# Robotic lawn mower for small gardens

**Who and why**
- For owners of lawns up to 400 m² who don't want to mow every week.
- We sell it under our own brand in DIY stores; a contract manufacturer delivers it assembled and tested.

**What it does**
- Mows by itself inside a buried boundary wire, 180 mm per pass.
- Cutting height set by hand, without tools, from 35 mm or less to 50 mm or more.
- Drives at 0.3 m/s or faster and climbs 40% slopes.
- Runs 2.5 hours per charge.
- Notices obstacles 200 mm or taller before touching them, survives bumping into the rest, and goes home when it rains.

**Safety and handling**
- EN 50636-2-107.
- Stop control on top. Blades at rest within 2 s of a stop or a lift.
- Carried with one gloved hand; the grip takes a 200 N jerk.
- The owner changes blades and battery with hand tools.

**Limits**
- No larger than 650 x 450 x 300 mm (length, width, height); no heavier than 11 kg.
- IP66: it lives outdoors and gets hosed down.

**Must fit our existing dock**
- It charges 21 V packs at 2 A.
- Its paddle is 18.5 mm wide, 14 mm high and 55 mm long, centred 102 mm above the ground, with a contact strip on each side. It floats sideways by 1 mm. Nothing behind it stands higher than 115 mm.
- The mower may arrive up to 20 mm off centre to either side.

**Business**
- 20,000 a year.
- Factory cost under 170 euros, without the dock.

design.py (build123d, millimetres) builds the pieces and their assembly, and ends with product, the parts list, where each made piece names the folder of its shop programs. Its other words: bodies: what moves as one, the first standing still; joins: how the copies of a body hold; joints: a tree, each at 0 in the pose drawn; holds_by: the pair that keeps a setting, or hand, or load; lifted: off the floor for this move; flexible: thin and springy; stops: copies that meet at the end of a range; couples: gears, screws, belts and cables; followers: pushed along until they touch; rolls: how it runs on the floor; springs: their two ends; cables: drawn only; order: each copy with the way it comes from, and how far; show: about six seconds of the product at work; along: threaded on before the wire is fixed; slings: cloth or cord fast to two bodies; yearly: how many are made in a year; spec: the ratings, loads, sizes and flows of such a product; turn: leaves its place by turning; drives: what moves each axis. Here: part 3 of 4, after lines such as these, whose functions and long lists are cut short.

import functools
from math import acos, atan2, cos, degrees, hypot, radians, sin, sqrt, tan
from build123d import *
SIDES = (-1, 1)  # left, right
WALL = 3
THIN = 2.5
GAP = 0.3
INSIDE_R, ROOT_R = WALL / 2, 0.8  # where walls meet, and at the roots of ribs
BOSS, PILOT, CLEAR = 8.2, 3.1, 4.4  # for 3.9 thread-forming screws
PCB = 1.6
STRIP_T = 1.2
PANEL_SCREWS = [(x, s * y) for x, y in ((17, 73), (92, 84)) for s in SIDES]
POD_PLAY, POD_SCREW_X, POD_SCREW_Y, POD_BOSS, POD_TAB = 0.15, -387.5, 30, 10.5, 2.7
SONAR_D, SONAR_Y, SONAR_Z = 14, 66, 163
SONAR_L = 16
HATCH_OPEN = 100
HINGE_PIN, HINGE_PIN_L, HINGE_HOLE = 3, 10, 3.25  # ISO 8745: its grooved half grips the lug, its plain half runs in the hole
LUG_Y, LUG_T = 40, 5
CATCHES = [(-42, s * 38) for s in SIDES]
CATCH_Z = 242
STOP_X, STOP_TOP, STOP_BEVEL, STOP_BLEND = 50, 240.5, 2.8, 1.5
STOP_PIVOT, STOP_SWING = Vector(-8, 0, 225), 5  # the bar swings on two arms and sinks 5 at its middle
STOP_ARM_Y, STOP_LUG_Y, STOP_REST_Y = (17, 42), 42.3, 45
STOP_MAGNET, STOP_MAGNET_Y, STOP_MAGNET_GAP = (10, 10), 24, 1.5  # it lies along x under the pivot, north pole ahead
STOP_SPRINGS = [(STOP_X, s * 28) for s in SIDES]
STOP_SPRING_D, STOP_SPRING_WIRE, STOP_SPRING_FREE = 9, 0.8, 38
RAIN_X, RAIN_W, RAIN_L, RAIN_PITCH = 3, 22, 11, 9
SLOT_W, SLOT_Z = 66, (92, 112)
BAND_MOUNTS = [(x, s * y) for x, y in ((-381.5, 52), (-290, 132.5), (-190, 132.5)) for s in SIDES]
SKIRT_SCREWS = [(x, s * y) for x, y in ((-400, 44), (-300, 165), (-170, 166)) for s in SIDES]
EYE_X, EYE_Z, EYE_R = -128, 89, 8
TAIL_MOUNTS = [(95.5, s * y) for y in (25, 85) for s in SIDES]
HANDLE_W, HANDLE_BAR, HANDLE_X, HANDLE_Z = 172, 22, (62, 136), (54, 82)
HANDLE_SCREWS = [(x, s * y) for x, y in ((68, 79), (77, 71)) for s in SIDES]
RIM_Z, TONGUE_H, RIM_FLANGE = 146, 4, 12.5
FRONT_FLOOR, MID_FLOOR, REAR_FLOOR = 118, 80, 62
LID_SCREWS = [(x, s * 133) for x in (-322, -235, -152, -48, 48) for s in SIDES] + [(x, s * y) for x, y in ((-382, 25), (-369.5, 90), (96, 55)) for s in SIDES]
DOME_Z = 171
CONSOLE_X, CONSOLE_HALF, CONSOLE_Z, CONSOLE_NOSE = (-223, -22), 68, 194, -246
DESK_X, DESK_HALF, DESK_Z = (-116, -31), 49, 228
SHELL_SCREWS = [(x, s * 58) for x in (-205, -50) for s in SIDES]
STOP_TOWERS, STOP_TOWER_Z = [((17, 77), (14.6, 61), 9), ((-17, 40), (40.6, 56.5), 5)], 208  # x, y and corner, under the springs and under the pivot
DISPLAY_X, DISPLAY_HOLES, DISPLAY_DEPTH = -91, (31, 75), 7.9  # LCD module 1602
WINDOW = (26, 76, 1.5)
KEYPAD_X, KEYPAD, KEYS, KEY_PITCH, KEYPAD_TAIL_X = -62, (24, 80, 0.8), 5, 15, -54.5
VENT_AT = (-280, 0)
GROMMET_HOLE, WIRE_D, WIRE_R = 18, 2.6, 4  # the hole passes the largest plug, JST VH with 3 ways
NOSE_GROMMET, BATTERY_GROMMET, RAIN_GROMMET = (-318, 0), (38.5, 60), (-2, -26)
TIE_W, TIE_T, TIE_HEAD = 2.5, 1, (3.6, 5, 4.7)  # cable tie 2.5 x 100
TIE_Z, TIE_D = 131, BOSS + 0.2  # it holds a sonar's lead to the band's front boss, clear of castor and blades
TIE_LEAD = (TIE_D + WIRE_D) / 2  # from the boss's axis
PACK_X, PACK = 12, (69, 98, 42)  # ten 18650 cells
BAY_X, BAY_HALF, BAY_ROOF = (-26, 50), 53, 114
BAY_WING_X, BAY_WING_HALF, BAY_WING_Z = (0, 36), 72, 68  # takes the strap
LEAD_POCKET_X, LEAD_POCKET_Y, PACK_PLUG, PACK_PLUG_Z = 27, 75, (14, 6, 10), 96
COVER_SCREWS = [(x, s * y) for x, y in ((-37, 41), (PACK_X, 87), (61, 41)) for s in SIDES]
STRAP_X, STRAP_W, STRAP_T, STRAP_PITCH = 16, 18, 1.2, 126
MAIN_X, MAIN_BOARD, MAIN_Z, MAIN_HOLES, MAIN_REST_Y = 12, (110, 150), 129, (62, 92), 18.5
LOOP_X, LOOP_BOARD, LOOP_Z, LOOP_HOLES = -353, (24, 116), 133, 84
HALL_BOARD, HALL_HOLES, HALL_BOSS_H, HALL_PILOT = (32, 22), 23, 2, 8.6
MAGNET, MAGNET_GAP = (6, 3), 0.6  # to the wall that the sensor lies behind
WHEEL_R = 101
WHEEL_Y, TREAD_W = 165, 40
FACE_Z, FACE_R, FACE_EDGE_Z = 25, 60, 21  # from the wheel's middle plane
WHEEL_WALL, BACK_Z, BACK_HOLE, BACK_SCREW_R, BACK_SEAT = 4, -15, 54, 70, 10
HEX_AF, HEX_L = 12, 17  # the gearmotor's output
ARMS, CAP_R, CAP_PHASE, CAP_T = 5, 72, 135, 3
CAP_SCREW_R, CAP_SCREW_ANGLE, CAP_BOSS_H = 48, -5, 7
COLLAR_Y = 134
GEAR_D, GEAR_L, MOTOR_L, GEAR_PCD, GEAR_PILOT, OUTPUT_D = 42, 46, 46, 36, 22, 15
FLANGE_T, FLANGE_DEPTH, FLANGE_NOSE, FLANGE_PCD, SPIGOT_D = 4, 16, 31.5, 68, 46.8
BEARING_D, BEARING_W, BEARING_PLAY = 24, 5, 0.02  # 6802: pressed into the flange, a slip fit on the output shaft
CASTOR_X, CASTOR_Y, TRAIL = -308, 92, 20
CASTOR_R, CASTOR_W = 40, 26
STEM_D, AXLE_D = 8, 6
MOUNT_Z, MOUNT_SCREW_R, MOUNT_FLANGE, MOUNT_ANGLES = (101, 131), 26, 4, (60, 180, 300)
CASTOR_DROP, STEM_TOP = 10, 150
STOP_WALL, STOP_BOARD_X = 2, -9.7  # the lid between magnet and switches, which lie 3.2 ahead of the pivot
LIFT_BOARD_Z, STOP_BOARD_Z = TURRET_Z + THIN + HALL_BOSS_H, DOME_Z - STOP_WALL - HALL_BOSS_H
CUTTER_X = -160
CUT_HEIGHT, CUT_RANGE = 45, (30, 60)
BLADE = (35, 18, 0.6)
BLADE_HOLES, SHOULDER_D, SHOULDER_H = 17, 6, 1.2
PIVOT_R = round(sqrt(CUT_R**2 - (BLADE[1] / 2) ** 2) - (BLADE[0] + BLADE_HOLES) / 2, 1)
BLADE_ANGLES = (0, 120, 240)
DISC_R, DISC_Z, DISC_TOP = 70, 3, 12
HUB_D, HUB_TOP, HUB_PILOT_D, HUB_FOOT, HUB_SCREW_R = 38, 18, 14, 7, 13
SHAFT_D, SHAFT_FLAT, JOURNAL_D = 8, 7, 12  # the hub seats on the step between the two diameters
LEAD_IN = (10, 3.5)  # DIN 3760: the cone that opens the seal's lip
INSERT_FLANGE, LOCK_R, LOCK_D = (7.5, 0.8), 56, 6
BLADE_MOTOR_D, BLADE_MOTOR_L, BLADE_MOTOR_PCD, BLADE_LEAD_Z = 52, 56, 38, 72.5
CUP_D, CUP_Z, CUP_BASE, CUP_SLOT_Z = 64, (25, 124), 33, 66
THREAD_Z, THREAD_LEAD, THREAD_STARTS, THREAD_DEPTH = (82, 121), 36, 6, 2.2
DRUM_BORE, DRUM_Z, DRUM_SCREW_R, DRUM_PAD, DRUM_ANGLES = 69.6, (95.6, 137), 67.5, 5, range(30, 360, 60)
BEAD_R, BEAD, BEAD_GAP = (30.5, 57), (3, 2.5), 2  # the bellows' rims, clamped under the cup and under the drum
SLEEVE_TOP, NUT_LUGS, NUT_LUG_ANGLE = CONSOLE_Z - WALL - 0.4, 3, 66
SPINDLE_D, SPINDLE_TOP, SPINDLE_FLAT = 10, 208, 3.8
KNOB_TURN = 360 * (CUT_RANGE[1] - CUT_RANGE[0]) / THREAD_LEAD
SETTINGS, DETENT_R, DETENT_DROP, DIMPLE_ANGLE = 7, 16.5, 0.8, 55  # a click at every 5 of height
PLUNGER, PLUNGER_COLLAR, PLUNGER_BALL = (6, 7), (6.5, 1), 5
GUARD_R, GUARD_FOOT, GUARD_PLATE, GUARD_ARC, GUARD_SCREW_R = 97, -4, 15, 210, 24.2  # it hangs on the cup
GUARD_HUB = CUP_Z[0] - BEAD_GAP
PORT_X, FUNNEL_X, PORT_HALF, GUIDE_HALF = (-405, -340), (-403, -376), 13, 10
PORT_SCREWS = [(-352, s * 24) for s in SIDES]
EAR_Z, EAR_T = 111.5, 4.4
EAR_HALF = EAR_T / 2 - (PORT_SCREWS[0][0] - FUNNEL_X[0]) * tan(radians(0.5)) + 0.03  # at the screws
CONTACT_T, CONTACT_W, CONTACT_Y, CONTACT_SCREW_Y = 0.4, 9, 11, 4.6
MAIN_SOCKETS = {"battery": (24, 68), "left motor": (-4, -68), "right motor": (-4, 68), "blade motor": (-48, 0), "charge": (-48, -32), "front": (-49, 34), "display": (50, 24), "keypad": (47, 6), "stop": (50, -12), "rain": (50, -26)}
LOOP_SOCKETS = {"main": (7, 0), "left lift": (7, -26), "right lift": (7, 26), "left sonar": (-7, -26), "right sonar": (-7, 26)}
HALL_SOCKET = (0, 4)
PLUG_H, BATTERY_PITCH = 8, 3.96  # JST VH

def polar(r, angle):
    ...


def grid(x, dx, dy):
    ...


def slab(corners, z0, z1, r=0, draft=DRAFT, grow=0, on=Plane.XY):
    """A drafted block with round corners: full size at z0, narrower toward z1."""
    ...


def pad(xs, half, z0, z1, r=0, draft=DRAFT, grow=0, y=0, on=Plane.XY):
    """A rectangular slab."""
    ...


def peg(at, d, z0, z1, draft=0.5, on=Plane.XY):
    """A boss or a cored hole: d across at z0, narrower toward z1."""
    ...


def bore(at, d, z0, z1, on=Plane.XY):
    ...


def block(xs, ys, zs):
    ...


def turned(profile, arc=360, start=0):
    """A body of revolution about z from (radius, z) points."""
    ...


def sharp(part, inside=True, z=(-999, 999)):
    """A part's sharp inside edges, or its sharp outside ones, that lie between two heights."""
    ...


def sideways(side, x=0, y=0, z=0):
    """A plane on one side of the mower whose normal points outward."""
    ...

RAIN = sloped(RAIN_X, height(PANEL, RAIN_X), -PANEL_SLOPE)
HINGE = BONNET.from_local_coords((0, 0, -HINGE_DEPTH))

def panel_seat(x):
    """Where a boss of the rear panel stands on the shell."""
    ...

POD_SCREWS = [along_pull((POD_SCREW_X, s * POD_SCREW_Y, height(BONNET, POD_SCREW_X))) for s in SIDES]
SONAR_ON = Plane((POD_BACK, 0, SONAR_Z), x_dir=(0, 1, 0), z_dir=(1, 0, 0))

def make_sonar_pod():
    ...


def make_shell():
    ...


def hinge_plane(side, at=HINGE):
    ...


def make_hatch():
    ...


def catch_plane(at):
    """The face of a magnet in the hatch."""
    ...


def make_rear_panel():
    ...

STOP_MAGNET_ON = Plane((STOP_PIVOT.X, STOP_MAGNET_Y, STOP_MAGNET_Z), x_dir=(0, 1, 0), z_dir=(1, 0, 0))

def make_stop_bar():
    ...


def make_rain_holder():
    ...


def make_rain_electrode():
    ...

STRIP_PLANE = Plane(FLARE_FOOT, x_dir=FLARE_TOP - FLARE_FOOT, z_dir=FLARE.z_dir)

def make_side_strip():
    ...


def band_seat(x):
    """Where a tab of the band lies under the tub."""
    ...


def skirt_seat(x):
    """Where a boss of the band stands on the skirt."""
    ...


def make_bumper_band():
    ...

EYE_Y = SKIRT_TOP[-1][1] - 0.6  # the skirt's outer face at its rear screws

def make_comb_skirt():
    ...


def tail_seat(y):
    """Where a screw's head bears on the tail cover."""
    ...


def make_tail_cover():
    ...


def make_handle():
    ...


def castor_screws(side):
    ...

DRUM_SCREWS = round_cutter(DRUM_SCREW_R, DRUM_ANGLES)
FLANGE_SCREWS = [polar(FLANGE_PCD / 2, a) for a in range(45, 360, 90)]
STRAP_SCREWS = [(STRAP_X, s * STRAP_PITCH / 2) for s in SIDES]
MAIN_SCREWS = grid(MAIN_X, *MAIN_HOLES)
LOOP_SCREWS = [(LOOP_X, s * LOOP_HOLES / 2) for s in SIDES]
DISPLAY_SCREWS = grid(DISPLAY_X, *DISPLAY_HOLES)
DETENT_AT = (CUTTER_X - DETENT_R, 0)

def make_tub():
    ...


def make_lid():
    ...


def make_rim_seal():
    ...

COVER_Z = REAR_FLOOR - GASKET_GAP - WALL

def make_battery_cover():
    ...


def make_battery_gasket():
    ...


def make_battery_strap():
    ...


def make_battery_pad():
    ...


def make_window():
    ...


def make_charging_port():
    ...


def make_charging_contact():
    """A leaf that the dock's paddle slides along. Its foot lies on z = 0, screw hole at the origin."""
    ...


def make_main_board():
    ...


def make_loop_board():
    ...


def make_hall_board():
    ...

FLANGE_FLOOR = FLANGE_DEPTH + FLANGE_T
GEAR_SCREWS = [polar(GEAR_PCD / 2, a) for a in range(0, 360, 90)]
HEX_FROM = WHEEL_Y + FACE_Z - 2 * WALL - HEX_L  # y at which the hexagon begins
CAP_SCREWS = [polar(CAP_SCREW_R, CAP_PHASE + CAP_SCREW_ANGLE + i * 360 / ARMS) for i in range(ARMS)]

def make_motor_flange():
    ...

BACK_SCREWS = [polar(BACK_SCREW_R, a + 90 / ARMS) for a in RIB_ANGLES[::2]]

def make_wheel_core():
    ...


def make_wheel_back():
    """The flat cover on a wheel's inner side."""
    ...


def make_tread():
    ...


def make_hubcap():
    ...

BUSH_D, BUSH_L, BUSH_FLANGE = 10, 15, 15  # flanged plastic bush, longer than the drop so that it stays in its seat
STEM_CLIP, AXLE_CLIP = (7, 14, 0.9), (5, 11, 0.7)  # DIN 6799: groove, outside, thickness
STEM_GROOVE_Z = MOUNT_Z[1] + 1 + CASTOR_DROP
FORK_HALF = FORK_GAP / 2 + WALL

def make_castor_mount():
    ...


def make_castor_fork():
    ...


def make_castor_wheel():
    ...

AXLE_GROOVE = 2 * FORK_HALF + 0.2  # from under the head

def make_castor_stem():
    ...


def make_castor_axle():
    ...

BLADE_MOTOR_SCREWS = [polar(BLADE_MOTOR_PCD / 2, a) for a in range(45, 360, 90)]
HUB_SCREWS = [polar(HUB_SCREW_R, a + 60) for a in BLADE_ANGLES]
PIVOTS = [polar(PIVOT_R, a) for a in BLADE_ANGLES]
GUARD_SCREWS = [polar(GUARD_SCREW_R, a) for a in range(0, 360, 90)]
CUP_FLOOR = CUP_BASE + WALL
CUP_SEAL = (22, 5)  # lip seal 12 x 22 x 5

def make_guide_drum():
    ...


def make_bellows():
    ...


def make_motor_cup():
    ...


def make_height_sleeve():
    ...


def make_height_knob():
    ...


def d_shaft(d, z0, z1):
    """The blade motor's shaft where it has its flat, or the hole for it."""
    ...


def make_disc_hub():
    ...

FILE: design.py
def make_blade_disc():
    low, high = DISC_Z, DISC_TOP - WALL
    with BuildPart() as disc:
        add(turned([(HUB_PILOT_D / 2 + 0.1, high), (20, high), (33, low), (DISC_R - 2, low), (DISC_R, low + 2), (DISC_R + 0.2, DISC_TOP - 1), (DISC_R - 2.3, DISC_TOP - 1), (DISC_R - 2.6, low + WALL), (33.7, low + WALL), (20.7, DISC_TOP), (HUB_PILOT_D / 2 + 0.1, DISC_TOP)]))
        add([*[peg(at, 11, low + 1, DISC_TOP - 1, 1) for at in PIVOTS], *[peg(at, 11, low + 1, SHOULDER_H, 5) for at in PIVOTS]])
        add([Rot(0, 0, a) * pad((26, PIVOT_R - 4), 1, low + 2, DISC_TOP - 2, draft=1) & turned([(26, DISC_TOP - 5), (33, low + 2), (PIVOT_R, low + 2), (PIVOT_R, DISC_TOP), (26, DISC_TOP)]) for a in BLADE_ANGLES])  # ribs
        add([*[bore(at, 5, 0, DISC_TOP) for at in PIVOTS], *[bore(at, CLEAR, 0, DISC_TOP + 1) for at in HUB_SCREWS], *[bore(polar(LOCK_R, a + 60), LOCK_D, 0, DISC_TOP) for a in BLADE_ANGLES]], mode=Mode.SUBTRACT)
        add([bore(at, INSERT_FLANGE[0] + 0.1, 0, SHOULDER_H + INSERT_FLANGE[1]) for at in PIVOTS], mode=Mode.SUBTRACT)
    return disc.part


BLADE_BEVEL, BLADE_CORNER = 18, 1  # degrees, radius


def make_blade():
    """Its pivot hole lies at the origin, and both long edges cut."""
    length, wide, thick = BLADE
    with BuildPart() as blade:
        with BuildSketch(Plane.YZ.offset((BLADE_HOLES - length) / 2)):
            run = thick / tan(radians(BLADE_BEVEL))
            Polygon((-wide / 2, 0), (wide / 2, 0), (wide / 2 - run, thick), (run - wide / 2, thick), align=None)
        extrude(amount=length)
        add(pad(((BLADE_HOLES - length) / 2, (BLADE_HOLES + length) / 2), wide / 2, -1, 1, r=BLADE_CORNER, draft=0), mode=Mode.INTERSECT)
        add([bore((x, 0), SHOULDER_D + 0.3, -1, 1) for x in (0, BLADE_HOLES)], mode=Mode.SUBTRACT)
    return blade.part


BLADE_SCREW_L, BLADE_SCREW_HEAD, BLADE_SCREW_KEY = 8, (9.5, 2.8), 3
BLADE_SCREW_RELIEF, BLADE_SCREW_NECK = 3.1, 1  # the M4 thread's relief


def make_blade_screw():
    (d, h), neck = BLADE_SCREW_HEAD, SHOULDER_H + BLADE_SCREW_NECK
    with BuildPart() as screw:
        add(turned([(0, -h), (d / 2 - 0.8, -h), (d / 2, 0.8 - h), (d / 2, 0), (SHOULDER_D / 2, 0), (SHOULDER_D / 2, SHOULDER_H), (BLADE_SCREW_RELIEF / 2, SHOULDER_H), (BLADE_SCREW_RELIEF / 2, neck), (2, neck), (2, SHOULDER_H + BLADE_SCREW_L), (0, SHOULDER_H + BLADE_SCREW_L)]))
        with BuildSketch(Plane.XY.offset(-h)):
            RegularPolygon(BLADE_SCREW_KEY / 2, 6, major_radius=False)
        extrude(amount=2, mode=Mode.SUBTRACT)
    return screw.part


def make_disc_guard():
    top, r, lip = GUARD_PLATE + WALL, GUARD_R, BEAD_R[0] + BEAD[0] * 0.75
    hub = [(lip + 2.5, GUARD_HUB + 0.6), (lip, GUARD_HUB + 0.6), (lip, GUARD_HUB), (17, GUARD_HUB), (17, GUARD_HUB - WALL), (lip + 1.8, GUARD_HUB - WALL)]
    lock = (-LOCK_R, 0)
    with BuildPart() as guard:
        add(turned([*hub, (lip + 6.8, GUARD_PLATE), (DISC_R + 2, GUARD_PLATE), (DISC_R + 2.1, top), (lip + 8, top)]))
        fillet(sharp(guard.part, z=(GUARD_PLATE, GUARD_HUB - WALL)), INSIDE_R)
        add(turned([(DISC_R, top), (r + 0.3, top), (r - 0.2, GUARD_FOOT), (r - 2.6, GUARD_FOOT), (r - 2.9, GUARD_PLATE), (DISC_R, GUARD_PLATE)], GUARD_ARC, -GUARD_ARC / 2))
        fillet(sharp(guard.part, z=(GUARD_PLATE, GUARD_PLATE)), INSIDE_R)
        add(peg(lock, LOCK_D + 5, GUARD_PLATE + 1, DISC_TOP + 0.5, 1))  # a screwdriver through the disc enters this socket and locks it
        add(peg(lock, LOCK_D + 0.3, DISC_TOP, top - 1.4, 1), mode=Mode.SUBTRACT)
        gap = slab([(-2.7, GUARD_FOOT - 3), (2.7, GUARD_FOOT - 3), (2, GUARD_FOOT + 14), (-2, GUARD_FOOT + 14)], r - 6, r + 2, r=1.5, draft=0, on=Plane.YZ)
        add([Rot(0, 0, a) * gap for a in range(-42, 43, 6)], mode=Mode.SUBTRACT)  # the clippings leave between these ribs
        add([Rot(0, 0, s * GUARD_ARC / 2) * pad((DISC_R + 3, r + 5), 3, GUARD_FOOT - 1, top + 1, draft=1, y=s * 2) for s in SIDES], mode=Mode.SUBTRACT)
        add([bore(at, CLEAR, GUARD_PLATE, GUARD_HUB + 1) for at in GUARD_SCREWS], mode=Mode.SUBTRACT)
    return guard.part


def make_stop_spring():
    with BuildPart() as spring:
        add(bore((0, 0), STOP_SPRING_D, 0, STOP_TOP - WALL - STOP_TOWER_Z))
        add(bore((0, 0), STOP_SPRING_D - 2 * STOP_SPRING_WIRE, 0, STOP_SPRING_FREE), mode=Mode.SUBTRACT)
    return spring.part


# Bought parts
OUTPUT_DEPTH, OUTPUT_THREAD = 10, 14
GEAR_FACE_Y = COLLAR_Y + FLANGE_DEPTH
OUTPUT_END = HEX_FROM + HEX_L - GEAR_FACE_Y  # the wheel is clamped to this end
TAPPED, SOCKET_DEPTH = 8, 7  # depth of the holes in the motors' faces and of the gearmotor's socket


def make_gearmotor():
    """Its face lies on z = 0."""
    r, end = GEAR_D / 2, -GEAR_L - MOTOR_L
    with BuildPart() as case:
        add(turned([(0, end), (r - 2, end), (r - 0.5, end + 1.5), (r - 0.5, -GEAR_L), (r, -GEAR_L), (r, -0.5), (r - 0.5, 0), (GEAR_PILOT / 2, 0), (GEAR_PILOT / 2, 2), (OUTPUT_D / 2 + 0.05, 2), (OUTPUT_D / 2 + 0.05, -OUTPUT_DEPTH), (0, -OUTPUT_DEPTH)]))
        add([bore(at, 3, -TAPPED, 0) for at in GEAR_SCREWS], mode=Mode.SUBTRACT)
        add(block((-r, SOCKET_DEPTH - r), (-9, 9), (end + 6, end + 14)), mode=Mode.SUBTRACT)  # its lead is plugged in here, once it is through the tub's collar
    return case.part


def make_gearmotor_output():
    r, shoulder = (OUTPUT_D - BEARING_PLAY) / 2, HEX_FROM - GEAR_FACE_Y - GAP
    with BuildPart() as shaft:
        add(turned([(0, -OUTPUT_DEPTH), (r, -OUTPUT_DEPTH), (r, shoulder - 0.5), (r - 0.5, shoulder), (0, shoulder)]))
        with BuildSketch(Plane.XY.offset(shoulder)):
            RegularPolygon(HEX_AF / 2, 6, major_radius=False)
        extrude(amount=OUTPUT_END - shoulder)
        add(bore((0, 0), 6, OUTPUT_END - OUTPUT_THREAD, OUTPUT_END), mode=Mode.SUBTRACT)
    return shaft.part


SHAFT_END, SHAFT_TOP, SHAFT_THREAD = HUB_FOOT + 0.3, CUP_FLOOR + 12, 12


def make_blade_motor():
    r, top = BLADE_MOTOR_D / 2, CUP_FLOOR + BLADE_MOTOR_L
    with BuildPart() as case:
        add(turned([(0, SHAFT_TOP), (JOURNAL_D / 2 + 0.05, SHAFT_TOP), (JOURNAL_D / 2 + 0.05, CUP_FLOOR - 2), (CUP_SEAL[0] / 2 - 0.05, CUP_FLOOR - 2), (CUP_SEAL[0] / 2 - 0.05, CUP_FLOOR), (r - 1, CUP_FLOOR), (r, CUP_FLOOR + 1), (r, top - 2), (r - 2, top), (0, top)]))
        add([bore(at, 4, CUP_FLOOR, CUP_FLOOR + TAPPED) for at in BLADE_MOTOR_SCREWS], mode=Mode.SUBTRACT)
    return case.part


def make_blade_motor_shaft():
    with BuildPart() as shaft:
        add(turned([(0, HUB_TOP), (LEAD_IN[0] / 2, HUB_TOP), (JOURNAL_D / 2, HUB_TOP + LEAD_IN[1]), (JOURNAL_D / 2, SHAFT_TOP), (0, SHAFT_TOP)]))
        add(d_shaft(SHAFT_D, SHAFT_END, HUB_TOP))
        add(bore((0, 0), 4, SHAFT_END, SHAFT_END + SHAFT_THREAD), mode=Mode.SUBTRACT)
    return shaft.part


def make_battery():
    with BuildPart() as pack:
        Box(*PACK, align=(Align.CENTER, Align.CENTER, Align.MIN))
        fillet(pack.edges().filter_by(Axis.Y), 6)
        with Locations((BATTERY_GROMMET[0] - PACK_X - 1, PACK[1] / 2, PACK_PLUG_Z - BAY_WING_Z)):
            Box(*PACK_PLUG, align=(Align.CENTER, Align.MIN, Align.MIN))
    return pack.part


BEZEL, BACKPACK = (24.3, 71.3, 7.6), ((-18, 1), (-10, 32), (-12, -PCB))  # LCD module 1602 and its I2C board


def make_display():
    """The front of its board lies on z = 0."""
    with BuildPart() as display:
        add(block((-18, 18), (-40, 40), (-PCB, 0)))
        Box(*BEZEL, align=(Align.CENTER, Align.CENTER, Align.MIN))
        add([*[bore((0, s * 16), 16, -3.6, -PCB) for s in SIDES], block(*BACKPACK)])
        add([block((-8, 8), (-32.2, 32.2), (BEZEL[2] - 0.5, BEZEL[2])), *[bore(at, 2.5, -PCB, 0) for at in grid(0, *DISPLAY_HOLES)]], mode=Mode.SUBTRACT)
    return display.part


def make_keypad():
    with BuildPart() as keypad:
        with BuildSketch():
            RectangleRounded(*KEYPAD[:2], 3)
        extrude(amount=KEYPAD[2])
        add([peg((0, (i - KEYS // 2) * KEY_PITCH), 11, KEYPAD[2], KEYPAD[2] + 0.6, 45) for i in range(KEYS)])
    return keypad.part

def make_sonar():
    with BuildPart() as head:
        add(turned([(0, -1.5), (SONAR_D / 2 + 0.5, -1.5), (SONAR_D / 2 + 1, -1), (SONAR_D / 2 + 1, 0), (SONAR_D / 2, 0), (SONAR_D / 2, SONAR_L - 1), (SONAR_D / 2 - 1, SONAR_L), (0, SONAR_L)]))
    return head.part


def make_ring(inside, outside, h):
    """A washer, a bearing ring, a magnet or a membrane, standing on z = 0."""
    with BuildPart() as ring:
        with BuildSketch():
            Circle(outside / 2)
            if inside:
                Circle(inside / 2, mode=Mode.SUBTRACT)
        extrude(amount=h)
    return ring.part


def make_insert():
    d, t = INSERT_FLANGE
    with BuildPart() as insert:
        add(turned([(2, 0), (d / 2, 0), (d / 2, -t), (2.5, -t), (2.5, -8), (2, -8)]))
    return insert.part


def make_plunger():
    """Its face lies on z = 0, and the ball stands out under it."""
    (d, length), (collar, t), ball = PLUNGER, PLUNGER_COLLAR, PLUNGER_BALL / 2 + 0.05
    with BuildPart() as body:
        add(turned([(ball - 0.3, 0), (collar / 2, 0), (collar / 2, t), (d / 2, t), (d / 2, length - 0.4), (d / 2 - 0.4, length), (0, length), (0, length - 0.6), (ball, length - 0.6), (ball, 0.6)]))
    return body.part


def make_ball(d):
    with BuildPart() as ball:
        Sphere(d / 2)
    return ball.part


def make_o_ring(inside, cord):
    with BuildPart() as ring:
        Torus((inside + cord) / 2, cord / 2)
    return ring.part


def make_lip_seal(shaft, outside, w):
    """Its air side lies on z = 0."""
    r, rim = shaft / 2, outside / 2
    with BuildPart() as seal:
        add(turned([(rim, 0), (rim, w), (rim - 1.1, w), (rim - 1.1, 1.4), (r + 1.6, 1.4), (r + 1.7, w - 0.4), (r + 1, w - 0.4), (r, 0.72 * w), (r + 0.9, 1.2), (r, 0.5), (r, 0.2), (r + 1, 0)]))
    return seal.part


def ways(count):
    """The holes of a sealing grommet, one for each lead."""
    return [polar(WIRE_R, {2: -90, 3: -90, 4: -135}[count] + i * 360 / count) for i in range(count)]


def make_grommet(count):
    """The wall lies between z = 0 and z = -3. A slit leads to each hole, and the wall's hole squeezes it shut."""
    r = GROMMET_HOLE / 2
    with BuildPart() as grommet:
        add(turned([(0, 2), (r + 1.4, 2), (r + 2, 1.2), (r + 2, 0), (r, 0), (r, -WALL), (r + 0.7, -WALL), (r + 0.7, -WALL - 0.6), (r - 0.6, -WALL - 2), (0, -WALL - 2)]))
        for x, y in ways(count):
            add([bore((x, y), WIRE_D, -WALL - 2, 2), Rot(0, 0, degrees(atan2(y, x))) * block((WIRE_R, r + 3), (-0.02, 0.02), (-WALL - 2, 2))], mode=Mode.SUBTRACT)
    return grommet.part


def make_cable_tie():
    """Closed round a boss on the z axis and a lead beside it on +y. Its head lies ahead, with the tail cut flush."""
    lean = degrees(acos((TIE_D - WIRE_D) / 2 / TIE_LEAD))
    with BuildPart() as tie:
        with BuildSketch():
            for grow, mode in ((TIE_T, Mode.ADD), (0, Mode.SUBTRACT)):
                (x0, y0), (x1, y1) = [polar(d / 2 + grow, 90 - lean) for d in (TIE_D, WIRE_D)]
                Circle(TIE_D / 2 + grow, mode=mode)
                Polygon((x0, y0), (x1, TIE_LEAD + y1), (-x1, TIE_LEAD + y1), (-x0, y0), align=None, mode=mode)
                with Locations((0, TIE_LEAD)):
                    Circle(WIRE_D / 2 + grow, mode=mode)
        extrude(amount=TIE_W / 2, both=True)
        with Locations((-(TIE_D + TIE_T / 2 + TIE_HEAD[0]) / 2, 0)):
            Box(*TIE_HEAD)
    return tie.part


def make_bush():
    r = STEM_D / 2 + 0.025
    with BuildPart() as bush:
        add(turned([(r, 1 - BUSH_L), (BUSH_D / 2 - 0.2, 1 - BUSH_L), (BUSH_D / 2, 1.6 - BUSH_L), (BUSH_D / 2, 0), (BUSH_FLANGE / 2, 0), (BUSH_FLANGE / 2, 1), (r + 0.6, 1), (r, 0.4)]))
    return bush.part


def make_e_clip(groove, outside, thick):
    with BuildPart() as clip:
        with BuildSketch():
            Circle(outside / 2)
            Circle(groove / 2, mode=Mode.SUBTRACT)
            Polygon((0, -0.42 * groove), (outside, -0.42 * groove), (outside, 0.42 * groove), (0, 0.42 * groove), align=None, mode=Mode.SUBTRACT)
        extrude(amount=thick)
    return clip.part


def make_hinge_pin():
    """Its grooved end lies on z = 0."""
    with BuildPart() as pin:
        Cylinder(HINGE_PIN / 2, HINGE_PIN_L, align=(Align.CENTER, Align.CENTER, Align.MIN))
        chamfer(pin.edges().filter_by(GeomType.CIRCLE), 0.3)
        with PolarLocations(HINGE_PIN / 2, 3):
            Cone(0.3, 0.05, HINGE_PIN_L / 2, align=(Align.CENTER, Align.CENTER, Align.MIN), mode=Mode.SUBTRACT)
    return pin.part


HEADS = {2.2: (4.2, 1.8), 2.9: (5.5, 2.4), 3.9: (7.4, 3.2), 4: (7.6, 2.2), 6: (10.5, 3.3)}  # pan heads, and ISO 7380 button heads


@functools.cache
def make_tapping_screw(d, length):
    across_head, h = HEADS[d]
    with BuildPart() as screw:
        add(turned([(0, -length), (0.1 * d, -length), (d / 2, 0.8 * d - length), (d / 2, 0), (across_head / 2, 0), (across_head / 2, 0.58 * h), (0.33 * across_head, h), (0, h)]))
        add([Rot(0, 0, a) * block((-0.45 * d, 0.45 * d), (-0.11 * d, 0.11 * d), (0.45 * h, h)) for a in (0, 90)], mode=Mode.SUBTRACT)
    return screw.part


@functools.cache
def make_socket_screw(d, length):
    """ISO 7380, or in M3 ISO 4762."""
    across_head, h = HEADS.get(d, (5.5, 3))
    crown = [(across_head / 2, 0.15 * h), (0.45 * across_head, 0.4 * h), (0.36 * across_head, 0.75 * h), (0.25 * across_head, h)] if d > 3 else [(across_head / 2, h - 0.3), (across_head / 2 - 0.3, h)]
    with BuildPart() as screw:
        add(turned([(0, -length), (0.39 * d, -length), (d / 2, 0.12 * d - length), (d / 2, 0), (across_head / 2, 0), *crown, (0, h)]))
        with BuildSketch(Plane.XY.offset(h)):
            RegularPolygon({3: 1.25, 4: 1.25, 6: 2}[d], 6, major_radius=False)
        extrude(amount=-0.6 * h, mode=Mode.SUBTRACT)
    return screw.part


# Places
FLIP = Rot(180, 0, 0)
CUTTER = Pos(CUTTER_X, 0)
CARRIAGE = Pos(CUTTER_X, 0, CUT_HEIGHT)
WHEELS = [sideways(s, 0, WHEEL_Y, WHEEL_R).location for s in SIDES]
FLANGES = [sideways(s, 0, COLLAR_Y, WHEEL_R).location for s in SIDES]
CASTORS = [Pos(CASTOR_X, s * CASTOR_Y) for s in SIDES]
CASTOR_AXLES = [place * Plane((TRAIL, -FORK_HALF, CASTOR_R), x_dir=(1, 0, 0), z_dir=(0, 1, 0)).location for place in CASTORS]
BLADES = [CARRIAGE * Rot(0, 0, a) * Pos(PIVOT_R, 0) for a in BLADE_ANGLES]
PORT_Z = sum(SLOT_Z) / 2
CONTACTS = [Plane((PORT_X[1], s * CONTACT_SCREW_Y, PORT_Z), x_dir=(0, s, 0), z_dir=(1, 0, 0)).location for s in SIDES]
DISPLAY_Z = DESK_Z - WALL - DISPLAY_DEPTH
GEAR_RING, MOTOR_WASHER = (3.5, 6, 1), (4.3, 9, 1.5)  # seal the holes of the motors' screws
HALL_BOARDS = [Pos(CASTOR_X, -CASTOR_Y, LIFT_BOARD_Z), Pos(CASTOR_X, CASTOR_Y, LIFT_BOARD_Z) * Rot(0, 0, 180), Plane((STOP_BOARD_X, STOP_MAGNET_Y, STOP_BOARD_Z), x_dir=(0, 1, 0), z_dir=(0, 0, -1)).location]
TIES = [Pos(*BAND_MOUNTS[0], TIE_Z) * FLIP, Pos(*BAND_MOUNTS[1], TIE_Z)]
LEFT_STRIP = Plane(*[(v.X, -v.Y, v.Z) for v in (STRIP_PLANE.origin + STRIP_PLANE.z_dir * STRIP_T, STRIP_PLANE.x_dir, -STRIP_PLANE.z_dir)])


def down(spots, z):
    """Places of screws that are driven downward."""
    return [Pos(x, y, z(x) if callable(z) else z) for x, y in spots]


def up(spots, z):
    return [place * FLIP for place in down(spots, z)]


if __name__ == "__main__":
    long_screw, short_screw = make_tapping_screw(3.9, 13), make_tapping_screw(3.9, 9.5)
    small_screw = make_tapping_screw(2.9, 9.5)
    magnet, bush, strip, pin = make_ring(0, *MAGNET), make_bush(), make_side_strip(), make_hinge_pin()
    flange, gearmotor, output = make_motor_flange(), make_gearmotor(), make_gearmotor_output()
    core, tread, hubcap, back = make_wheel_core(), make_tread(), make_hubcap(), make_wheel_back()
    mount, fork, stem, axle, castor_wheel = make_castor_mount(), make_castor_fork(), make_castor_stem(), make_castor_axle(), make_castor_wheel()
    blade, blade_screw, hall_board = make_blade(), make_blade_screw(), make_hall_board()
    assembly = Compound(children=[
        Pos() * make_tub(),  # Tub-1
        Pos() * make_lid(),  # Lid-1
        Pos() * make_rim_seal(),  # Rim seal-1
        *[place * long_screw for place in down(LID_SCREWS, RIM_Z + WALL)],  # Lid screw
        Pos(*NOSE_GROMMET, FRONT_FLOOR + WALL) * make_grommet(4),  # Nose grommet-1
        Pos(*BATTERY_GROMMET, BAY_ROOF + WALL) * make_grommet(3),  # Battery grommet-1
        Pos(*RAIN_GROMMET, DOME_Z) * make_grommet(2),  # Rain grommet-1
        Pos(*VENT_AT, DOME_Z) * make_ring(0, 12, 0.3),  # Vent-1
        Pos() * make_shell(),  # Shell-1
        *[place * long_screw for place in down(SHELL_SCREWS, CONSOLE_Z + WALL)],  # Shell screw
        *[plane.location * strip for plane in (LEFT_STRIP, STRIP_PLANE)],  # Side strip
        Pos() * make_sonar_pod(),  # Sonar pod-1
        *[on.location * Pos(0, 0, -POD_BOSS - POD_TAB) * FLIP * small_screw for on in POD_SCREWS],  # Pod screw
        *[SONAR_ON.location * Pos(s * SONAR_Y, 0) * make_sonar() for s in SIDES],  # Ultrasonic head
        *[place * make_cable_tie() for place in TIES],  # Cable tie
        Pos() * make_rear_panel(),  # Rear panel-1
        *[place * small_screw for place in up(PANEL_SCREWS, lambda x: panel_seat(x) - THIN)],  # Panel screw
        RAIN.location * make_rain_holder(),  # Rain holder-1
        *[RAIN.location * Pos(0, s * RAIN_PITCH / 2, -0.6) * make_rain_electrode() for s in SIDES],  # Rain electrode
        Pos() * make_stop_bar(),  # Stop bar-1
        STOP_MAGNET_ON.location * Pos(0, 0, -STOP_MAGNET[1] / 2) * make_ring(0, *STOP_MAGNET),  # Stop magnet-1
        *[hinge_plane(s, STOP_PIVOT).location * Pos(0, 0, STOP_LUG_Y + LUG_T) * FLIP * pin for s in SIDES],  # Stop pin
        *[Pos(*at, STOP_TOWER_Z) * make_stop_spring() for at in STOP_SPRINGS],  # Stop spring
        Pos() * make_hatch(),  # Hatch-1
        *[hinge_plane(s).location * Pos(0, 0, LUG_Y) * pin for s in SIDES],  # Hinge pin
        *[catch_plane(at).location * magnet for at in CATCHES],  # Hatch magnet
        *[Pos(*at, CATCH_Z - 3) * magnet for at in CATCHES],  # Catch magnet
        Pos(DISPLAY_X, 0, DISPLAY_Z) * make_display(),  # Display-1
        *[place * make_tapping_screw(2.2, 6.5) for place in up(DISPLAY_SCREWS, DISPLAY_Z - PCB)],  # Display screw
        Pos(DISPLAY_X, 0, DESK_Z - WINDOW[2]) * make_window(),  # Window-1
        Pos(KEYPAD_X, 0, DESK_Z) * make_keypad(),  # Keypad-1
        Pos() * make_bumper_band(),  # Bumper band-1
        *[place * long_screw for place in up(BAND_MOUNTS, lambda x: band_seat(x) - WALL)],  # Band screw
        Pos() * make_comb_skirt(),  # Comb skirt-1
        *[place * small_screw for place in up(SKIRT_SCREWS, lambda x: skirt_seat(x) - THIN)],  # Skirt screw
        *[sideways(s, EYE_X, EYE_Y - 0.5, EYE_Z).location * long_screw for s in SIDES],  # Outrigger screw
        Pos() * make_tail_cover(),  # Tail cover-1
        *[Pos(x, y, tail_seat(y)) * FLIP * long_screw for x, y in TAIL_MOUNTS],  # Tail screw
        Pos() * make_handle(),  # Handle-1
        *[place * make_tapping_screw(3.9, 16) for place in up(HANDLE_SCREWS, HANDLE_Z[0])],  # Handle screw
        Pos(PACK_X, 0, BAY_WING_Z) * make_battery(),  # Battery-1
        *[Pos(PACK_X, s * 28, BAY_WING_Z + PACK[2]) * make_battery_pad() for s in SIDES],  # Battery pad
        Pos(STRAP_X, 0, BAY_WING_Z - STRAP_T) * make_battery_strap(),  # Battery strap-1
        *[place * short_screw for place in up(STRAP_SCREWS, BAY_WING_Z - STRAP_T)],  # Strap screw
        Pos() * make_battery_cover(),  # Battery cover-1
        Pos(PACK_X, 0, COVER_Z + WALL) * make_battery_gasket(),  # Battery gasket-1
        *[place * long_screw for place in up(COVER_SCREWS, COVER_Z)],  # Cover screw
        Pos() * make_charging_port(),  # Charging port-1
        *[place * long_screw for place in up(PORT_SCREWS, EAR_Z - EAR_HALF)],  # Port screw
        *[place * make_charging_contact() for place in CONTACTS],  # Charging contact
        *[place * Pos(0, 0, CONTACT_T) * small_screw for place in CONTACTS],  # Contact screw
        Pos(MAIN_X, 0, MAIN_Z) * make_main_board(),  # Main board-1
        *[place * small_screw for place in down(MAIN_SCREWS, MAIN_Z + PCB)],  # Main board screw
        Pos(LOOP_X, 0, LOOP_Z) * make_loop_board(),  # Loop board-1
        *[place * small_screw for place in down(LOOP_SCREWS, LOOP_Z + PCB)],  # Loop board screw
        *[place * hall_board for place in HALL_BOARDS],  # Hall board
        *[place * Pos(s * HALL_HOLES / 2, 0, PCB) * small_screw for place in HALL_BOARDS for s in SIDES],  # Hall board screw
        *[place * flange for place in FLANGES],  # Motor flange
        *[place * Pos(0, 0, -1.5) * make_o_ring(46, 2.5) for place in FLANGES],  # Flange seal
        *[place * spot * long_screw for place in FLANGES for spot in down(FLANGE_SCREWS, FLANGE_T)],  # Flange screw
        *[place * Pos(0, 0, FLANGE_DEPTH) * gearmotor for place in FLANGES],  # Gearmotor
        *[place * Pos(0, 0, FLANGE_DEPTH) * output for place in FLANGES],  # Gearmotor output
        *[place * spot * make_ring(*GEAR_RING) for place in FLANGES for spot in down(GEAR_SCREWS, FLANGE_FLOOR)],  # Sealing ring
        *[place * spot * make_socket_screw(3, 10) for place in FLANGES for spot in down(GEAR_SCREWS, FLANGE_FLOOR + GEAR_RING[2])],  # Gearmotor screw
        *[place * Pos(0, 0, FLANGE_FLOOR) * make_ring(18, BEARING_D, BEARING_W) for place in FLANGES],  # Bearing outer ring
        *[place * Pos(0, 0, FLANGE_FLOOR) * make_ring(OUTPUT_D, 17.9, BEARING_W) for place in FLANGES],  # Bearing inner ring
        *[place * Pos(0, 0, FLANGE_NOSE - 0.5) * FLIP * make_lip_seal(OUTPUT_D, BEARING_D, 5) for place in FLANGES],  # Wheel shaft seal
        *[place * core for place in WHEELS],  # Wheel core
        *[place * tread for place in WHEELS],  # Tread
        *[place * hubcap for place in WHEELS],  # Hubcap
        *[place * spot * small_screw for place in WHEELS for spot in up(CAP_SCREWS, FACE_Z - CAP_BOSS_H - THIN)],  # Hubcap screw
        *[place * back for place in WHEELS],  # Wheel back
        *[place * spot * small_screw for place in WHEELS for spot in up(BACK_SCREWS, BACK_SEAT - THIN)],  # Wheel back screw
        *[place * Pos(0, 0, FACE_Z - WALL) * make_socket_screw(6, 12) for place in WHEELS],  # Wheel screw
        *[place * mount for place in CASTORS],  # Castor mount
        *[place * long_screw for s in SIDES for place in up(castor_screws(s), FRONT_FLOOR - MOUNT_FLANGE)],  # Castor screw
        *[place * end * bush for place in CASTORS for end in (Pos(0, 0, MOUNT_Z[0]) * FLIP, Pos(0, 0, MOUNT_Z[1]))],  # Castor bush
        *[place * fork for place in CASTORS],  # Castor fork
        *[place * stem for place in CASTORS],  # Castor stem
        *[place * Pos(0, 0, STEM_GROOVE_Z) * make_e_clip(*STEM_CLIP) for place in CASTORS],  # Stem clip
        *[place * Pos(0, 0, STEM_TOP - 2) * magnet for place in CASTORS],  # Lift magnet
        *[place * axle for place in CASTOR_AXLES],  # Castor axle
        *[place * Pos(0, 0, AXLE_GROOVE) * make_e_clip(*AXLE_CLIP) for place in CASTOR_AXLES],  # Axle clip
        *[place * Pos(0, 0, FORK_HALF) * castor_wheel for place in CASTOR_AXLES],  # Castor wheel
        CUTTER * make_guide_drum(),  # Guide drum-1
        *[place * long_screw for place in down(DRUM_SCREWS, DRUM_Z[0] + DRUM_PAD)],  # Drum screw
        CUTTER * make_bellows(),  # Bellows-1
        CUTTER * make_height_sleeve(),  # Height sleeve-1
        CUTTER * make_height_knob(),  # Height knob-1
        CUTTER * Pos(0, 0, CONSOLE_Z + 1.5) * make_o_ring(SPINDLE_D, 2),  # Knob seal-1
        CUTTER * Pos(0, 0, SPINDLE_TOP + THIN) * long_screw,  # Knob screw-1
        Pos(*DETENT_AT, CONSOLE_Z - WALL) * make_plunger(),  # Detent-1
        Pos(*DETENT_AT, SLEEVE_TOP - DETENT_DROP + PLUNGER_BALL / 2) * make_ball(PLUNGER_BALL),  # Detent ball-1
        CARRIAGE * make_motor_cup(),  # Motor cup-1
        CARRIAGE * make_blade_motor(),  # Blade motor-1
        CARRIAGE * make_blade_motor_shaft(),  # Blade motor shaft-1
        *[CARRIAGE * place * make_ring(*MOTOR_WASHER) for place in up(BLADE_MOTOR_SCREWS, CUP_BASE)],  # Sealing washer
        *[CARRIAGE * place * make_socket_screw(4, 10) for place in up(BLADE_MOTOR_SCREWS, CUP_BASE - MOTOR_WASHER[2])],  # Blade motor screw
        CARRIAGE * Pos(0, 0, CUP_FLOOR - 2 - CUP_SEAL[1]) * make_lip_seal(JOURNAL_D, *CUP_SEAL),  # Blade shaft seal-1
        CARRIAGE * make_disc_hub(),  # Disc hub-1
        CARRIAGE * Pos(0, 0, HUB_FOOT - 1) * make_ring(4.3, 12, 1),  # Hub washer-1
        CARRIAGE * Pos(0, 0, HUB_FOOT - 1) * FLIP * make_socket_screw(4, 10),  # Hub screw-1
        CARRIAGE * make_blade_disc(),  # Blade disc-1
        *[CARRIAGE * place * make_socket_screw(4, 8) for place in up(HUB_SCREWS, DISC_TOP - WALL)],  # Disc screw
        *[place * Pos(0, 0, SHOULDER_H) * FLIP * make_insert() for place in BLADES],  # Blade insert
        *[place * blade for place in BLADES],  # Blade
        *[place * blade_screw for place in BLADES],  # Blade screw
        CARRIAGE * make_disc_guard(),  # Disc guard-1
        *[CARRIAGE * place * long_screw for place in up(GUARD_SCREWS, GUARD_HUB - WALL)],  # Guard screw
    ])


def copies(name, first, last=None):
    """The names of copies first to last, or of the first so many."""
    return [f"{name}-{i}" for i in (range(first, last + 1) if last else range(1, first + 1))]


def made(name, material, finish, **more):
    return {name: {"folder": name.lower().replace(" ", "_"), "material": material, "finish": finish, **more}}


def screws(size, *names):
    return {name: {"bought": size, "finish": "stainless steel"} for name in names}


def tapped(d, pitch, spots, z0, z1, male=False):
    return [{"male": male, "d": d, "pitch": pitch, "from": [*at, z0], "to": [*at, z1]} for at in spots]


def put(names, way=None, travel=40, **more):
    return {"put": [names] if isinstance(names, str) else names, **({"from": list(way), "travel": travel} if way else {}), **more}


def group(name, *steps):
    return {"group": name, "steps": list(steps)}


def lead(d, colour, *points, moving=0):
    """A cable through points; the first few may ride on the carriage."""
    spots = [Vector(p) for p in points]
    ways = [(b - a).normalized() for a, b in zip(spots, spots[1:])]
    ways = [ways[0], *[(a + b).normalized() for a, b in zip(ways, ways[1:])], ways[-1]]
    return {"d": d, "finish": f"{colour} rubber", "through": [["carriage" if i < moving else "frame", list(p), list(w)] for i, (p, w) in enumerate(zip(spots, ways))]}


def plugged(board, at, rise=8):
    """The last two points of a lead that plugs into a board from above."""
    return [(board * Pos(*at, PCB + z)).position for z in (PLUG_H + rise, 0)]


def main_plug(name, rise=8, along=0):
    return plugged(Pos(MAIN_X + along, 0, MAIN_Z), MAIN_SOCKETS[name], rise)


def sealed(grommet, way, *heights):
    """The points at which a lead runs straight through its hole in a grommet."""
    return [(grommet[0] + way[0], grommet[1] + way[1], z) for z in heights]


def hall_plug(place):
    """The first two points of a lead that leaves a Hall board's side-entry socket."""
    return [(place * Pos(HALL_SOCKET[0], HALL_SOCKET[1] + y, PCB + z)).position for y, z in ((3, 1.2), (13, 2.5))]


def loop_plug(name):
    return plugged(Pos(LOOP_X, 0, LOOP_Z), LOOP_SOCKETS[name])


UP, DOWN, AHEAD, BEHIND = (0, 0, 1), (0, 0, -1), (-1, 0, 0), (1, 0, 0)
HANDS = ((1, "left", -1), (2, "right", 1))
GREY, DARK, BLACK, SILVER = "#66676a plastic", "#3d3e43 plastic", "#1b1b1e plastic", "#b4b4ba paint"
GEARMOTOR = "brushless gear motor 42 mm, 21 V 25 W, 130:1, with Hall sensors and a sunk 8-way socket"
BLADE_MOTOR = "brushless motor 52 mm, 21 V 60 W, 3100 rpm, with Hall sensors and its lead at the side"
DETENT = "press-fit ball plunger 6 x 7 with collar, ball 5, stroke 1.6, 6 to 12 N, stainless"
MOTOR_END_Y = GEAR_FACE_Y - GEAR_L - MOTOR_L
ROLL = 400

product = {
    "name": "Robotic lawn mower, 180 mm cut",
    "yearly": 20000,
    "pieces": {
        **made("Tub", "PP-GF30", BLACK),
        **made("Lid", "ABS", BLACK),
        **made("Rim seal", "silicone", "#b5532a rubber"),
        **made("Shell", "ASA", GREY),
        **made("Sonar pod", "ASA", DARK),
        **made("Side strip", "ABS", SILVER),
        **made("Rear panel", "ASA", GREY),
        **made("Rain holder", "ABS", BLACK),
        **made("Rain electrode", "stainless steel 304", "stainless steel"),
        **made("Stop bar", "ASA", "#b3252a plastic"),
        **made("Stop spring", "stainless steel 304", "stainless steel"),
        **made("Hatch", "ASA", GREY),
        **made("Window", "PC", "clear"),
        **made("Bumper band", "PP", "#2e2d35 plastic"),
        **made("Comb skirt", "PP", BLACK),
        **made("Tail cover", "ASA", GREY),
        **made("Handle", "PP-GF30", BLACK),
        **made("Battery pad", "foam", "black foam"),
        **made("Battery strap", "stainless steel 304", "stainless steel"),
        **made("Battery cover", "PP-GF30", BLACK),
        **made("Battery gasket", "foam", "black foam"),
        **made("Charging port", "ABS", BLACK),
        **made("Charging contact", "phosphor bronze", "nickel", flexible=True),
        **made("Main board", "FR4", "green"),
        **made("Loop board", "FR4", "green"),
        **made("Hall board", "FR4", "green"),
        **made("Motor flange", "aluminium A380", "aluminium"),
        **made("Wheel core", "PP-GF30", BLACK),
        **made("Wheel back", "PP-GF30", BLACK),
        **made("Tread", "TPE", "black rubber"),
        **made("Hubcap", "ABS", "#85868c paint"),
        **made("Castor mount", "PA6-GF30", BLACK),
        **made("Castor fork", "PA6-GF30", BLACK),
        **made("Castor stem", "stainless steel 304", "stainless steel"),
        **made("Castor axle", "stainless steel 304", "stainless steel"),
        **made("Castor wheel", "PP", BLACK),
        **made("Guide drum", "PA6-GF30", BLACK),
        **made("Bellows", "rubber EPDM", "black rubber"),
        **made("Height sleeve", "acetal (POM)", "white plastic"),
        **made("Height knob", "ABS", DARK),
        **made("Motor cup", "PA6-GF30", BLACK),
        **made("Disc hub", "aluminium 6061-T6", "aluminium", threads=tapped(4, 0.7, HUB_SCREWS, DISC_TOP, HUB_TOP)),
        **made("Blade disc", "PA6-GF30", BLACK),
        **made("Blade", "stainless steel 420", "stainless steel"),
        **made("Blade screw", "stainless steel 304", "stainless steel", threads=tapped(4, 0.7, [(0, 0)], SHOULDER_H + BLADE_SCREW_NECK, SHOULDER_H + BLADE_SCREW_L, True)),
        **made("Disc guard", "PP-GF30", BLACK),
        "Gearmotor": {"bought": GEARMOTOR, "finish": "steel", "grams": 680, "threads": tapped(3, 0.5, GEAR_SCREWS, 0, -TAPPED)},
        "Gearmotor output": {"bought": GEARMOTOR, "finish": "steel", "grams": 40, "threads": tapped(6, 1, [(0, 0)], OUTPUT_END, OUTPUT_END - OUTPUT_THREAD)},
        "Blade motor": {"bought": BLADE_MOTOR, "finish": "black paint", "grams": 538, "threads": tapped(4, 0.7, BLADE_MOTOR_SCREWS, CUP_FLOOR, CUP_FLOOR + TAPPED)},
        "Blade motor shaft": {"bought": BLADE_MOTOR, "finish": "steel", "grams": 11, "threads": tapped(4, 0.7, [(0, 0)], SHAFT_END, SHAFT_END + SHAFT_THREAD)},
        "Battery": {"bought": "lithium-ion pack 21 V 4 Ah, 5S2P, with protection board, thermistor and keyed plug", "finish": "#2456a8 plastic", "grams": 600},
        "Display": {"bought": "backlit character display, 2 lines of 16, 5 V, with I2C board, contrast trimmer and backlight driver", "finish": "#27413a plastic", "grams": 38},
        "Keypad": {"bought": "self-adhesive membrane keypad, 5 keys, 24 x 80, with a flat tail of 6 ways at 1 mm", "material": "PET", "finish": "#8c8d92 plastic", "grams": 3},
        "Ultrasonic head": {"bought": "ultrasonic distance sensor 40 kHz, 3.3 V, 14 mm, IP67, with sealed socket", "finish": BLACK, "grams": 7},
        "Vent": {"bought": "vent membrane 12 mm on a self-adhesive PET carrier", "material": "PET", "finish": "white plastic", "grams": 0.1},  # the membrane itself is PTFE
        **{name: {"bought": f"slit sealing grommet for an 18 mm hole and {count} leads of 2.6 mm, EPDM", "material": "rubber", "finish": "black rubber", "grams": 2.3} for name, count in (("Nose grommet", 4), ("Battery grommet", 3), ("Rain grommet", 2))},
        "Cable tie": {"bought": "cable tie 2.5 x 100, nylon, 80 N, black, UV-stabilised", "material": "pa66", "finish": BLACK, "grams": 0.3, "flexible": True},
        "Bearing outer ring": {"bought": "BEARING 6802"},
        "Bearing inner ring": {"bought": "BEARING 6802"},
        "Wheel shaft seal": {"bought": "rotary shaft seal 15 x 24 x 5, type AS, nbr", "material": "rubber", "finish": "black rubber", "grams": 3},
        "Blade shaft seal": {"bought": "rotary shaft seal 12 x 22 x 5, type AS, nbr", "material": "rubber", "finish": "black rubber", "grams": 2.6},
        "Flange seal": {"bought": "ORING 46x2.5"},
        "Detent": {"bought": DETENT, "finish": "stainless steel", "grams": 0.5},
        "Detent ball": {"bought": DETENT, "finish": "stainless steel", "grams": 0.5},
        "Knob seal": {"bought": f"ORING {SPINDLE_D}x2"},
        "Castor bush": {"bought": "flanged plain bush 8 x 10 x 15, flange 15, plastic, made oversize for a 10 H7 seat", "material": "PA6", "finish": "dark grey plastic", "grams": 0.7},
        "Sealing ring": {"bought": "flat sealing ring DIN 7603 3.5 x 6 x 1, aluminium, for M3", "material": "aluminium 1050-H14", "finish": "aluminium", "grams": 0.05},
        "Sealing washer": {"bought": "bonded seal M4, 4.3 x 9 x 1.5, stainless with nitrile", "material": "stainless steel 304", "finish": "stainless steel", "grams": 0.4},
        "Stem clip": {"bought": f"DIN6799 {STEM_CLIP[0]}", "finish": "stainless steel"},
        "Axle clip": {"bought": f"DIN6799 {AXLE_CLIP[0]}", "finish": "stainless steel"},
        **{name: {"bought": f"grooved pin ISO 8745 {HINGE_PIN} x {HINGE_PIN_L}, half-length taper grooves, stainless", "material": "stainless steel 303", "finish": "stainless steel", "grams": 0.55} for name in ("Hinge pin", "Stop pin")},
        **{name: {"bought": "MAGNET 6x3"} for name in ("Hatch magnet", "Catch magnet", "Lift magnet")},
        "Stop magnet": {"bought": "MAGNET 10x10"},
        "Blade insert": {"bought": "flanged heat-set insert M4 x 8, knurled, flange 7.5, brass", "material": "brass C360", "finish": "brass", "grams": 0.7, "threads": tapped(4, 0.7, [(0, 0)], 0, -8)},
        "Hub washer": {"bought": "large washer ISO7093 M4, 12 x 1, stainless", "material": "stainless steel 304", "finish": "stainless steel", "grams": 0.8},
        **screws("TAPPING 3.9x13", "Lid screw", "Shell screw", "Band screw", "Outrigger screw", "Tail screw", "Cover screw", "Port screw", "Flange screw", "Castor screw", "Knob screw", "Guard screw", "Drum screw"),
        **screws("TAPPING 3.9x9.5", "Strap screw"),
        **screws("TAPPING 3.9x16", "Handle screw"),
        **screws("TAPPING 2.9x9.5", "Panel screw", "Pod screw", "Skirt screw", "Contact screw", "Main board screw", "Loop board screw", "Hubcap screw", "Wheel back screw", "Hall board screw"),
        **screws("TAPPING 2.2x6.5", "Display screw"),
        **screws("ISO4762 M3x10 with locking patch", "Gearmotor screw"),
        **screws("ISO7380 M4x10 with locking patch", "Blade motor screw", "Hub screw"),
        **screws("ISO7380 M4x8 with locking patch", "Disc screw"),
        **screws("ISO7380 M6x12 with locking patch", "Wheel screw"),
    },
    "bodies": {
        "frame": ["Tub-1"],
        **{f"{hand} wheel": [*[f"{name}-{i}" for name in ("Wheel core", "Tread", "Hubcap", "Wheel back", "Wheel screw", "Gearmotor output", "Bearing inner ring")], *[copy for name in ("Hubcap screw", "Wheel back screw") for copy in copies(name, ARMS * (i - 1) + 1, ARMS * i)]] for i, hand, s in HANDS},
        **{f"{hand} castor": [f"{name}-{i}" for name in ("Castor fork", "Castor stem", "Stem clip", "Lift magnet", "Castor axle", "Axle clip")] for i, hand, s in HANDS},
        **{f"{hand} castor wheel": [f"Castor wheel-{i}"] for i, hand, s in HANDS},
        "knob": ["Height sleeve-1", "Height knob-1", "Knob screw-1"],
        "carriage": ["Motor cup-1", "Bellows-1", "Blade motor-1", "Blade shaft seal-1", *copies("Sealing washer", 4), *copies("Blade motor screw", 4), "Disc guard-1", *copies("Guard screw", 4)],
        "detent": ["Detent ball-1"],
        "disc": ["Blade disc-1", "Disc hub-1", "Blade motor shaft-1", "Hub washer-1", "Hub screw-1", *copies("Disc screw", 3), *copies("Blade insert", 3), *copies("Blade screw", 3)],
        **{f"blade {i}": [f"Blade-{i}"] for i in (1, 2, 3)},
        "hatch": ["Hatch-1", *copies("Hatch magnet", 2)],
        "stop bar": ["Stop bar-1", "Stop magnet-1"],
    },

    "joins": [
        *[[f"{a}-{i}", b if b[-1].isdigit() else f"{b}-{i}", how] for i in (1, 2) for a, b, how in (
            ("Side strip", "Shell-1", "glue"), ("Rain electrode", "Rain holder-1", "press"), ("Hinge pin", "Lid-1", "press"), ("Stop pin", "Lid-1", "press"),
            ("Hatch magnet", "Hatch-1", "glue"), ("Catch magnet", "Lid-1", "glue"), ("Battery pad", "Battery-1", "glue"), ("Ultrasonic head", "Sonar pod-1", "glue"), ("Cable tie", "Tub-1", "tie"),
            ("Bearing outer ring", "Motor flange", "press"), ("Wheel shaft seal", "Motor flange", "press"),
            ("Tread", "Wheel core", "overmould"), ("Castor fork", "Castor stem", "overmould"), ("Lift magnet", "Castor stem", "glue"))],
        *[[f"Bearing inner ring-{i}", f"Gearmotor output-{i}", "glue"] for i in (1, 2)],  # medium-strength retaining compound, so that no press pushes on the gears
        *[[f"Castor bush-{i}", f"Castor mount-{(i + 1) // 2}", "press"] for i in (1, 2, 3, 4)],
        *[[name, "Blade disc-1", "press"] for name in copies("Blade insert", 3)],  # knurled and set with heat
        *[[f"Blade screw-{i}", f"Blade insert-{i}", "glue"] for i in (1, 2, 3)],  # medium thread locker; the shoulder is drawn tight on the insert's flange
        ["Detent-1", "Lid-1", "press"],
        *[[name, "Lid-1", "glue"] for name in ("Vent-1", "Window-1", "Keypad-1")],
        ["Nose grommet-1", "Tub-1", "snap"], ["Battery grommet-1", "Tub-1", "snap"], ["Rain grommet-1", "Lid-1", "snap"],
        ["Stop magnet-1", "Stop bar-1", "glue"],
        ["Blade shaft seal-1", "Motor cup-1", "press"],
    ],
    "joints": [
        *[{"name": f"{hand} wheel", "type": "hinge", "on": "frame", "moves": f"{hand} wheel", "at": [0, s * WHEEL_Y, WHEEL_R], "axis": [0, -1, 0]} for i, hand, s in HANDS],
        *[{"name": f"{hand} castor", "type": "turn-slide", "on": "frame", "moves": f"{hand} castor", "at": [CASTOR_X, s * CASTOR_Y, MOUNT_Z[0]], "axis": DOWN, "range": {"slide": [0, CASTOR_DROP], "turn": [-180, 180]}, "lifted": True, "holds_by": "load"} for i, hand, s in HANDS],  # the ground pushes it up and steers it, its weight drops it
        *[{"name": f"{hand} castor wheel", "type": "hinge", "on": f"{hand} castor", "moves": f"{hand} castor wheel", "at": [CASTOR_X + TRAIL, s * CASTOR_Y, CASTOR_R], "axis": [0, -1, 0]} for i, hand, s in HANDS],
        {"name": "knob", "type": "hinge", "on": "frame", "moves": "knob", "at": [CUTTER_X, 0, CONSOLE_Z], "axis": DOWN, "range": [-KNOB_TURN / 2, KNOB_TURN / 2], "holds_by": ["Detent ball-1", "Height sleeve-1"]},  # the detent holds 0.14 N m, the cutter's weight turns with 0.06
        {"name": "detent", "type": "slide", "on": "frame", "moves": "detent", "at": [*DETENT_AT, SLEEVE_TOP], "axis": UP, "range": [0, DETENT_DROP + 0.2]},
        {"name": "height", "type": "slide", "on": "frame", "moves": "carriage", "at": [CUTTER_X, 0, DRUM_Z[0]], "axis": UP, "range": [h - CUT_HEIGHT for h in CUT_RANGE]},
        {"name": "disc", "type": "hinge", "on": "carriage", "moves": "disc", "at": [CUTTER_X, 0, CUT_HEIGHT + CUP_FLOOR], "axis": UP},
        *[{"name": f"blade {i}", "type": "hinge", "on": "disc", "moves": f"blade {i}", "at": list(place.position), "axis": UP} for i, place in enumerate(BLADES, 1)],
        {"name": "hatch", "type": "hinge", "on": "frame", "moves": "hatch", "at": list(HINGE), "axis": [0, -1, 0], "range": [0, HATCH_OPEN], "holds_by": "hand"},  # two pairs of magnets hold it shut, and open it leans past upright
        {"name": "stop", "type": "hinge", "on": "frame", "moves": "stop bar", "at": list(STOP_PIVOT), "axis": [0, 1, 0], "range": [0, STOP_SWING]},
    ],
    "stops": [
        {"joint": "hatch", "at": 0, "between": ["Hatch-1", "Shell-1"]},
        {"joint": "hatch", "at": HATCH_OPEN, "between": ["Hatch-1", "Lid-1"]},
        {"joint": "stop", "at": 0, "between": ["Stop bar-1", "Rear panel-1"]},
        {"joint": "stop", "at": STOP_SWING, "between": ["Stop bar-1", "Lid-1"]},
        *[{"joint": "knob", "at": s * KNOB_TURN / 2, "between": ["Height knob-1", "Lid-1"]} for s in SIDES],
        *[{"joint": f"{hand} castor.slide", "at": at, "between": [f"{name}-{i}", f"Castor bush-{2 * i - lower}"]} for i, hand, s in HANDS for at, name, lower in ((0, "Castor stem", 1), (CASTOR_DROP, "Stem clip", 0))],
    ],
    "couples": [{"follows": "height", "drive": "knob", "ratio": THREAD_LEAD / 360, "starts": THREAD_STARTS, "between": ["Motor cup-1", "Height sleeve-1"]}],
    "followers": [{"joint": "detent", "between": ["Detent ball-1", "Height sleeve-1"], "toward": -1}],
    "slings": [["Bellows-1", "frame", "carriage"]],  # clamped to both, it folds between them
    "springs": [{"copy": f"Stop spring-{i}", "from": ["frame", [*at, STOP_TOWER_Z]], "to": ["stop bar", [*at, STOP_TOP - WALL]]} for i, at in enumerate(STOP_SPRINGS, 1)],
    "drives": [
        *[{"joint": f"{hand} wheel", "by": [f"Gearmotor-{i}", f"Gearmotor output-{i}"], "rated": 4.5, "peak": 8, "speed": 200} for i, hand, s in HANDS],
        {"joint": "disc", "by": ["Blade motor-1", "Blade motor shaft-1"], "rated": 0.18, "peak": 0.3, "speed": 18600},
    ],
    "rolls": {"along": AHEAD, "wheels": [*[[f"{hand} wheel", f"Tread-{i}"] for i, hand, s in HANDS], *[[f"{hand} castor wheel", f"Castor wheel-{i}"] for i, hand, s in HANDS]]},
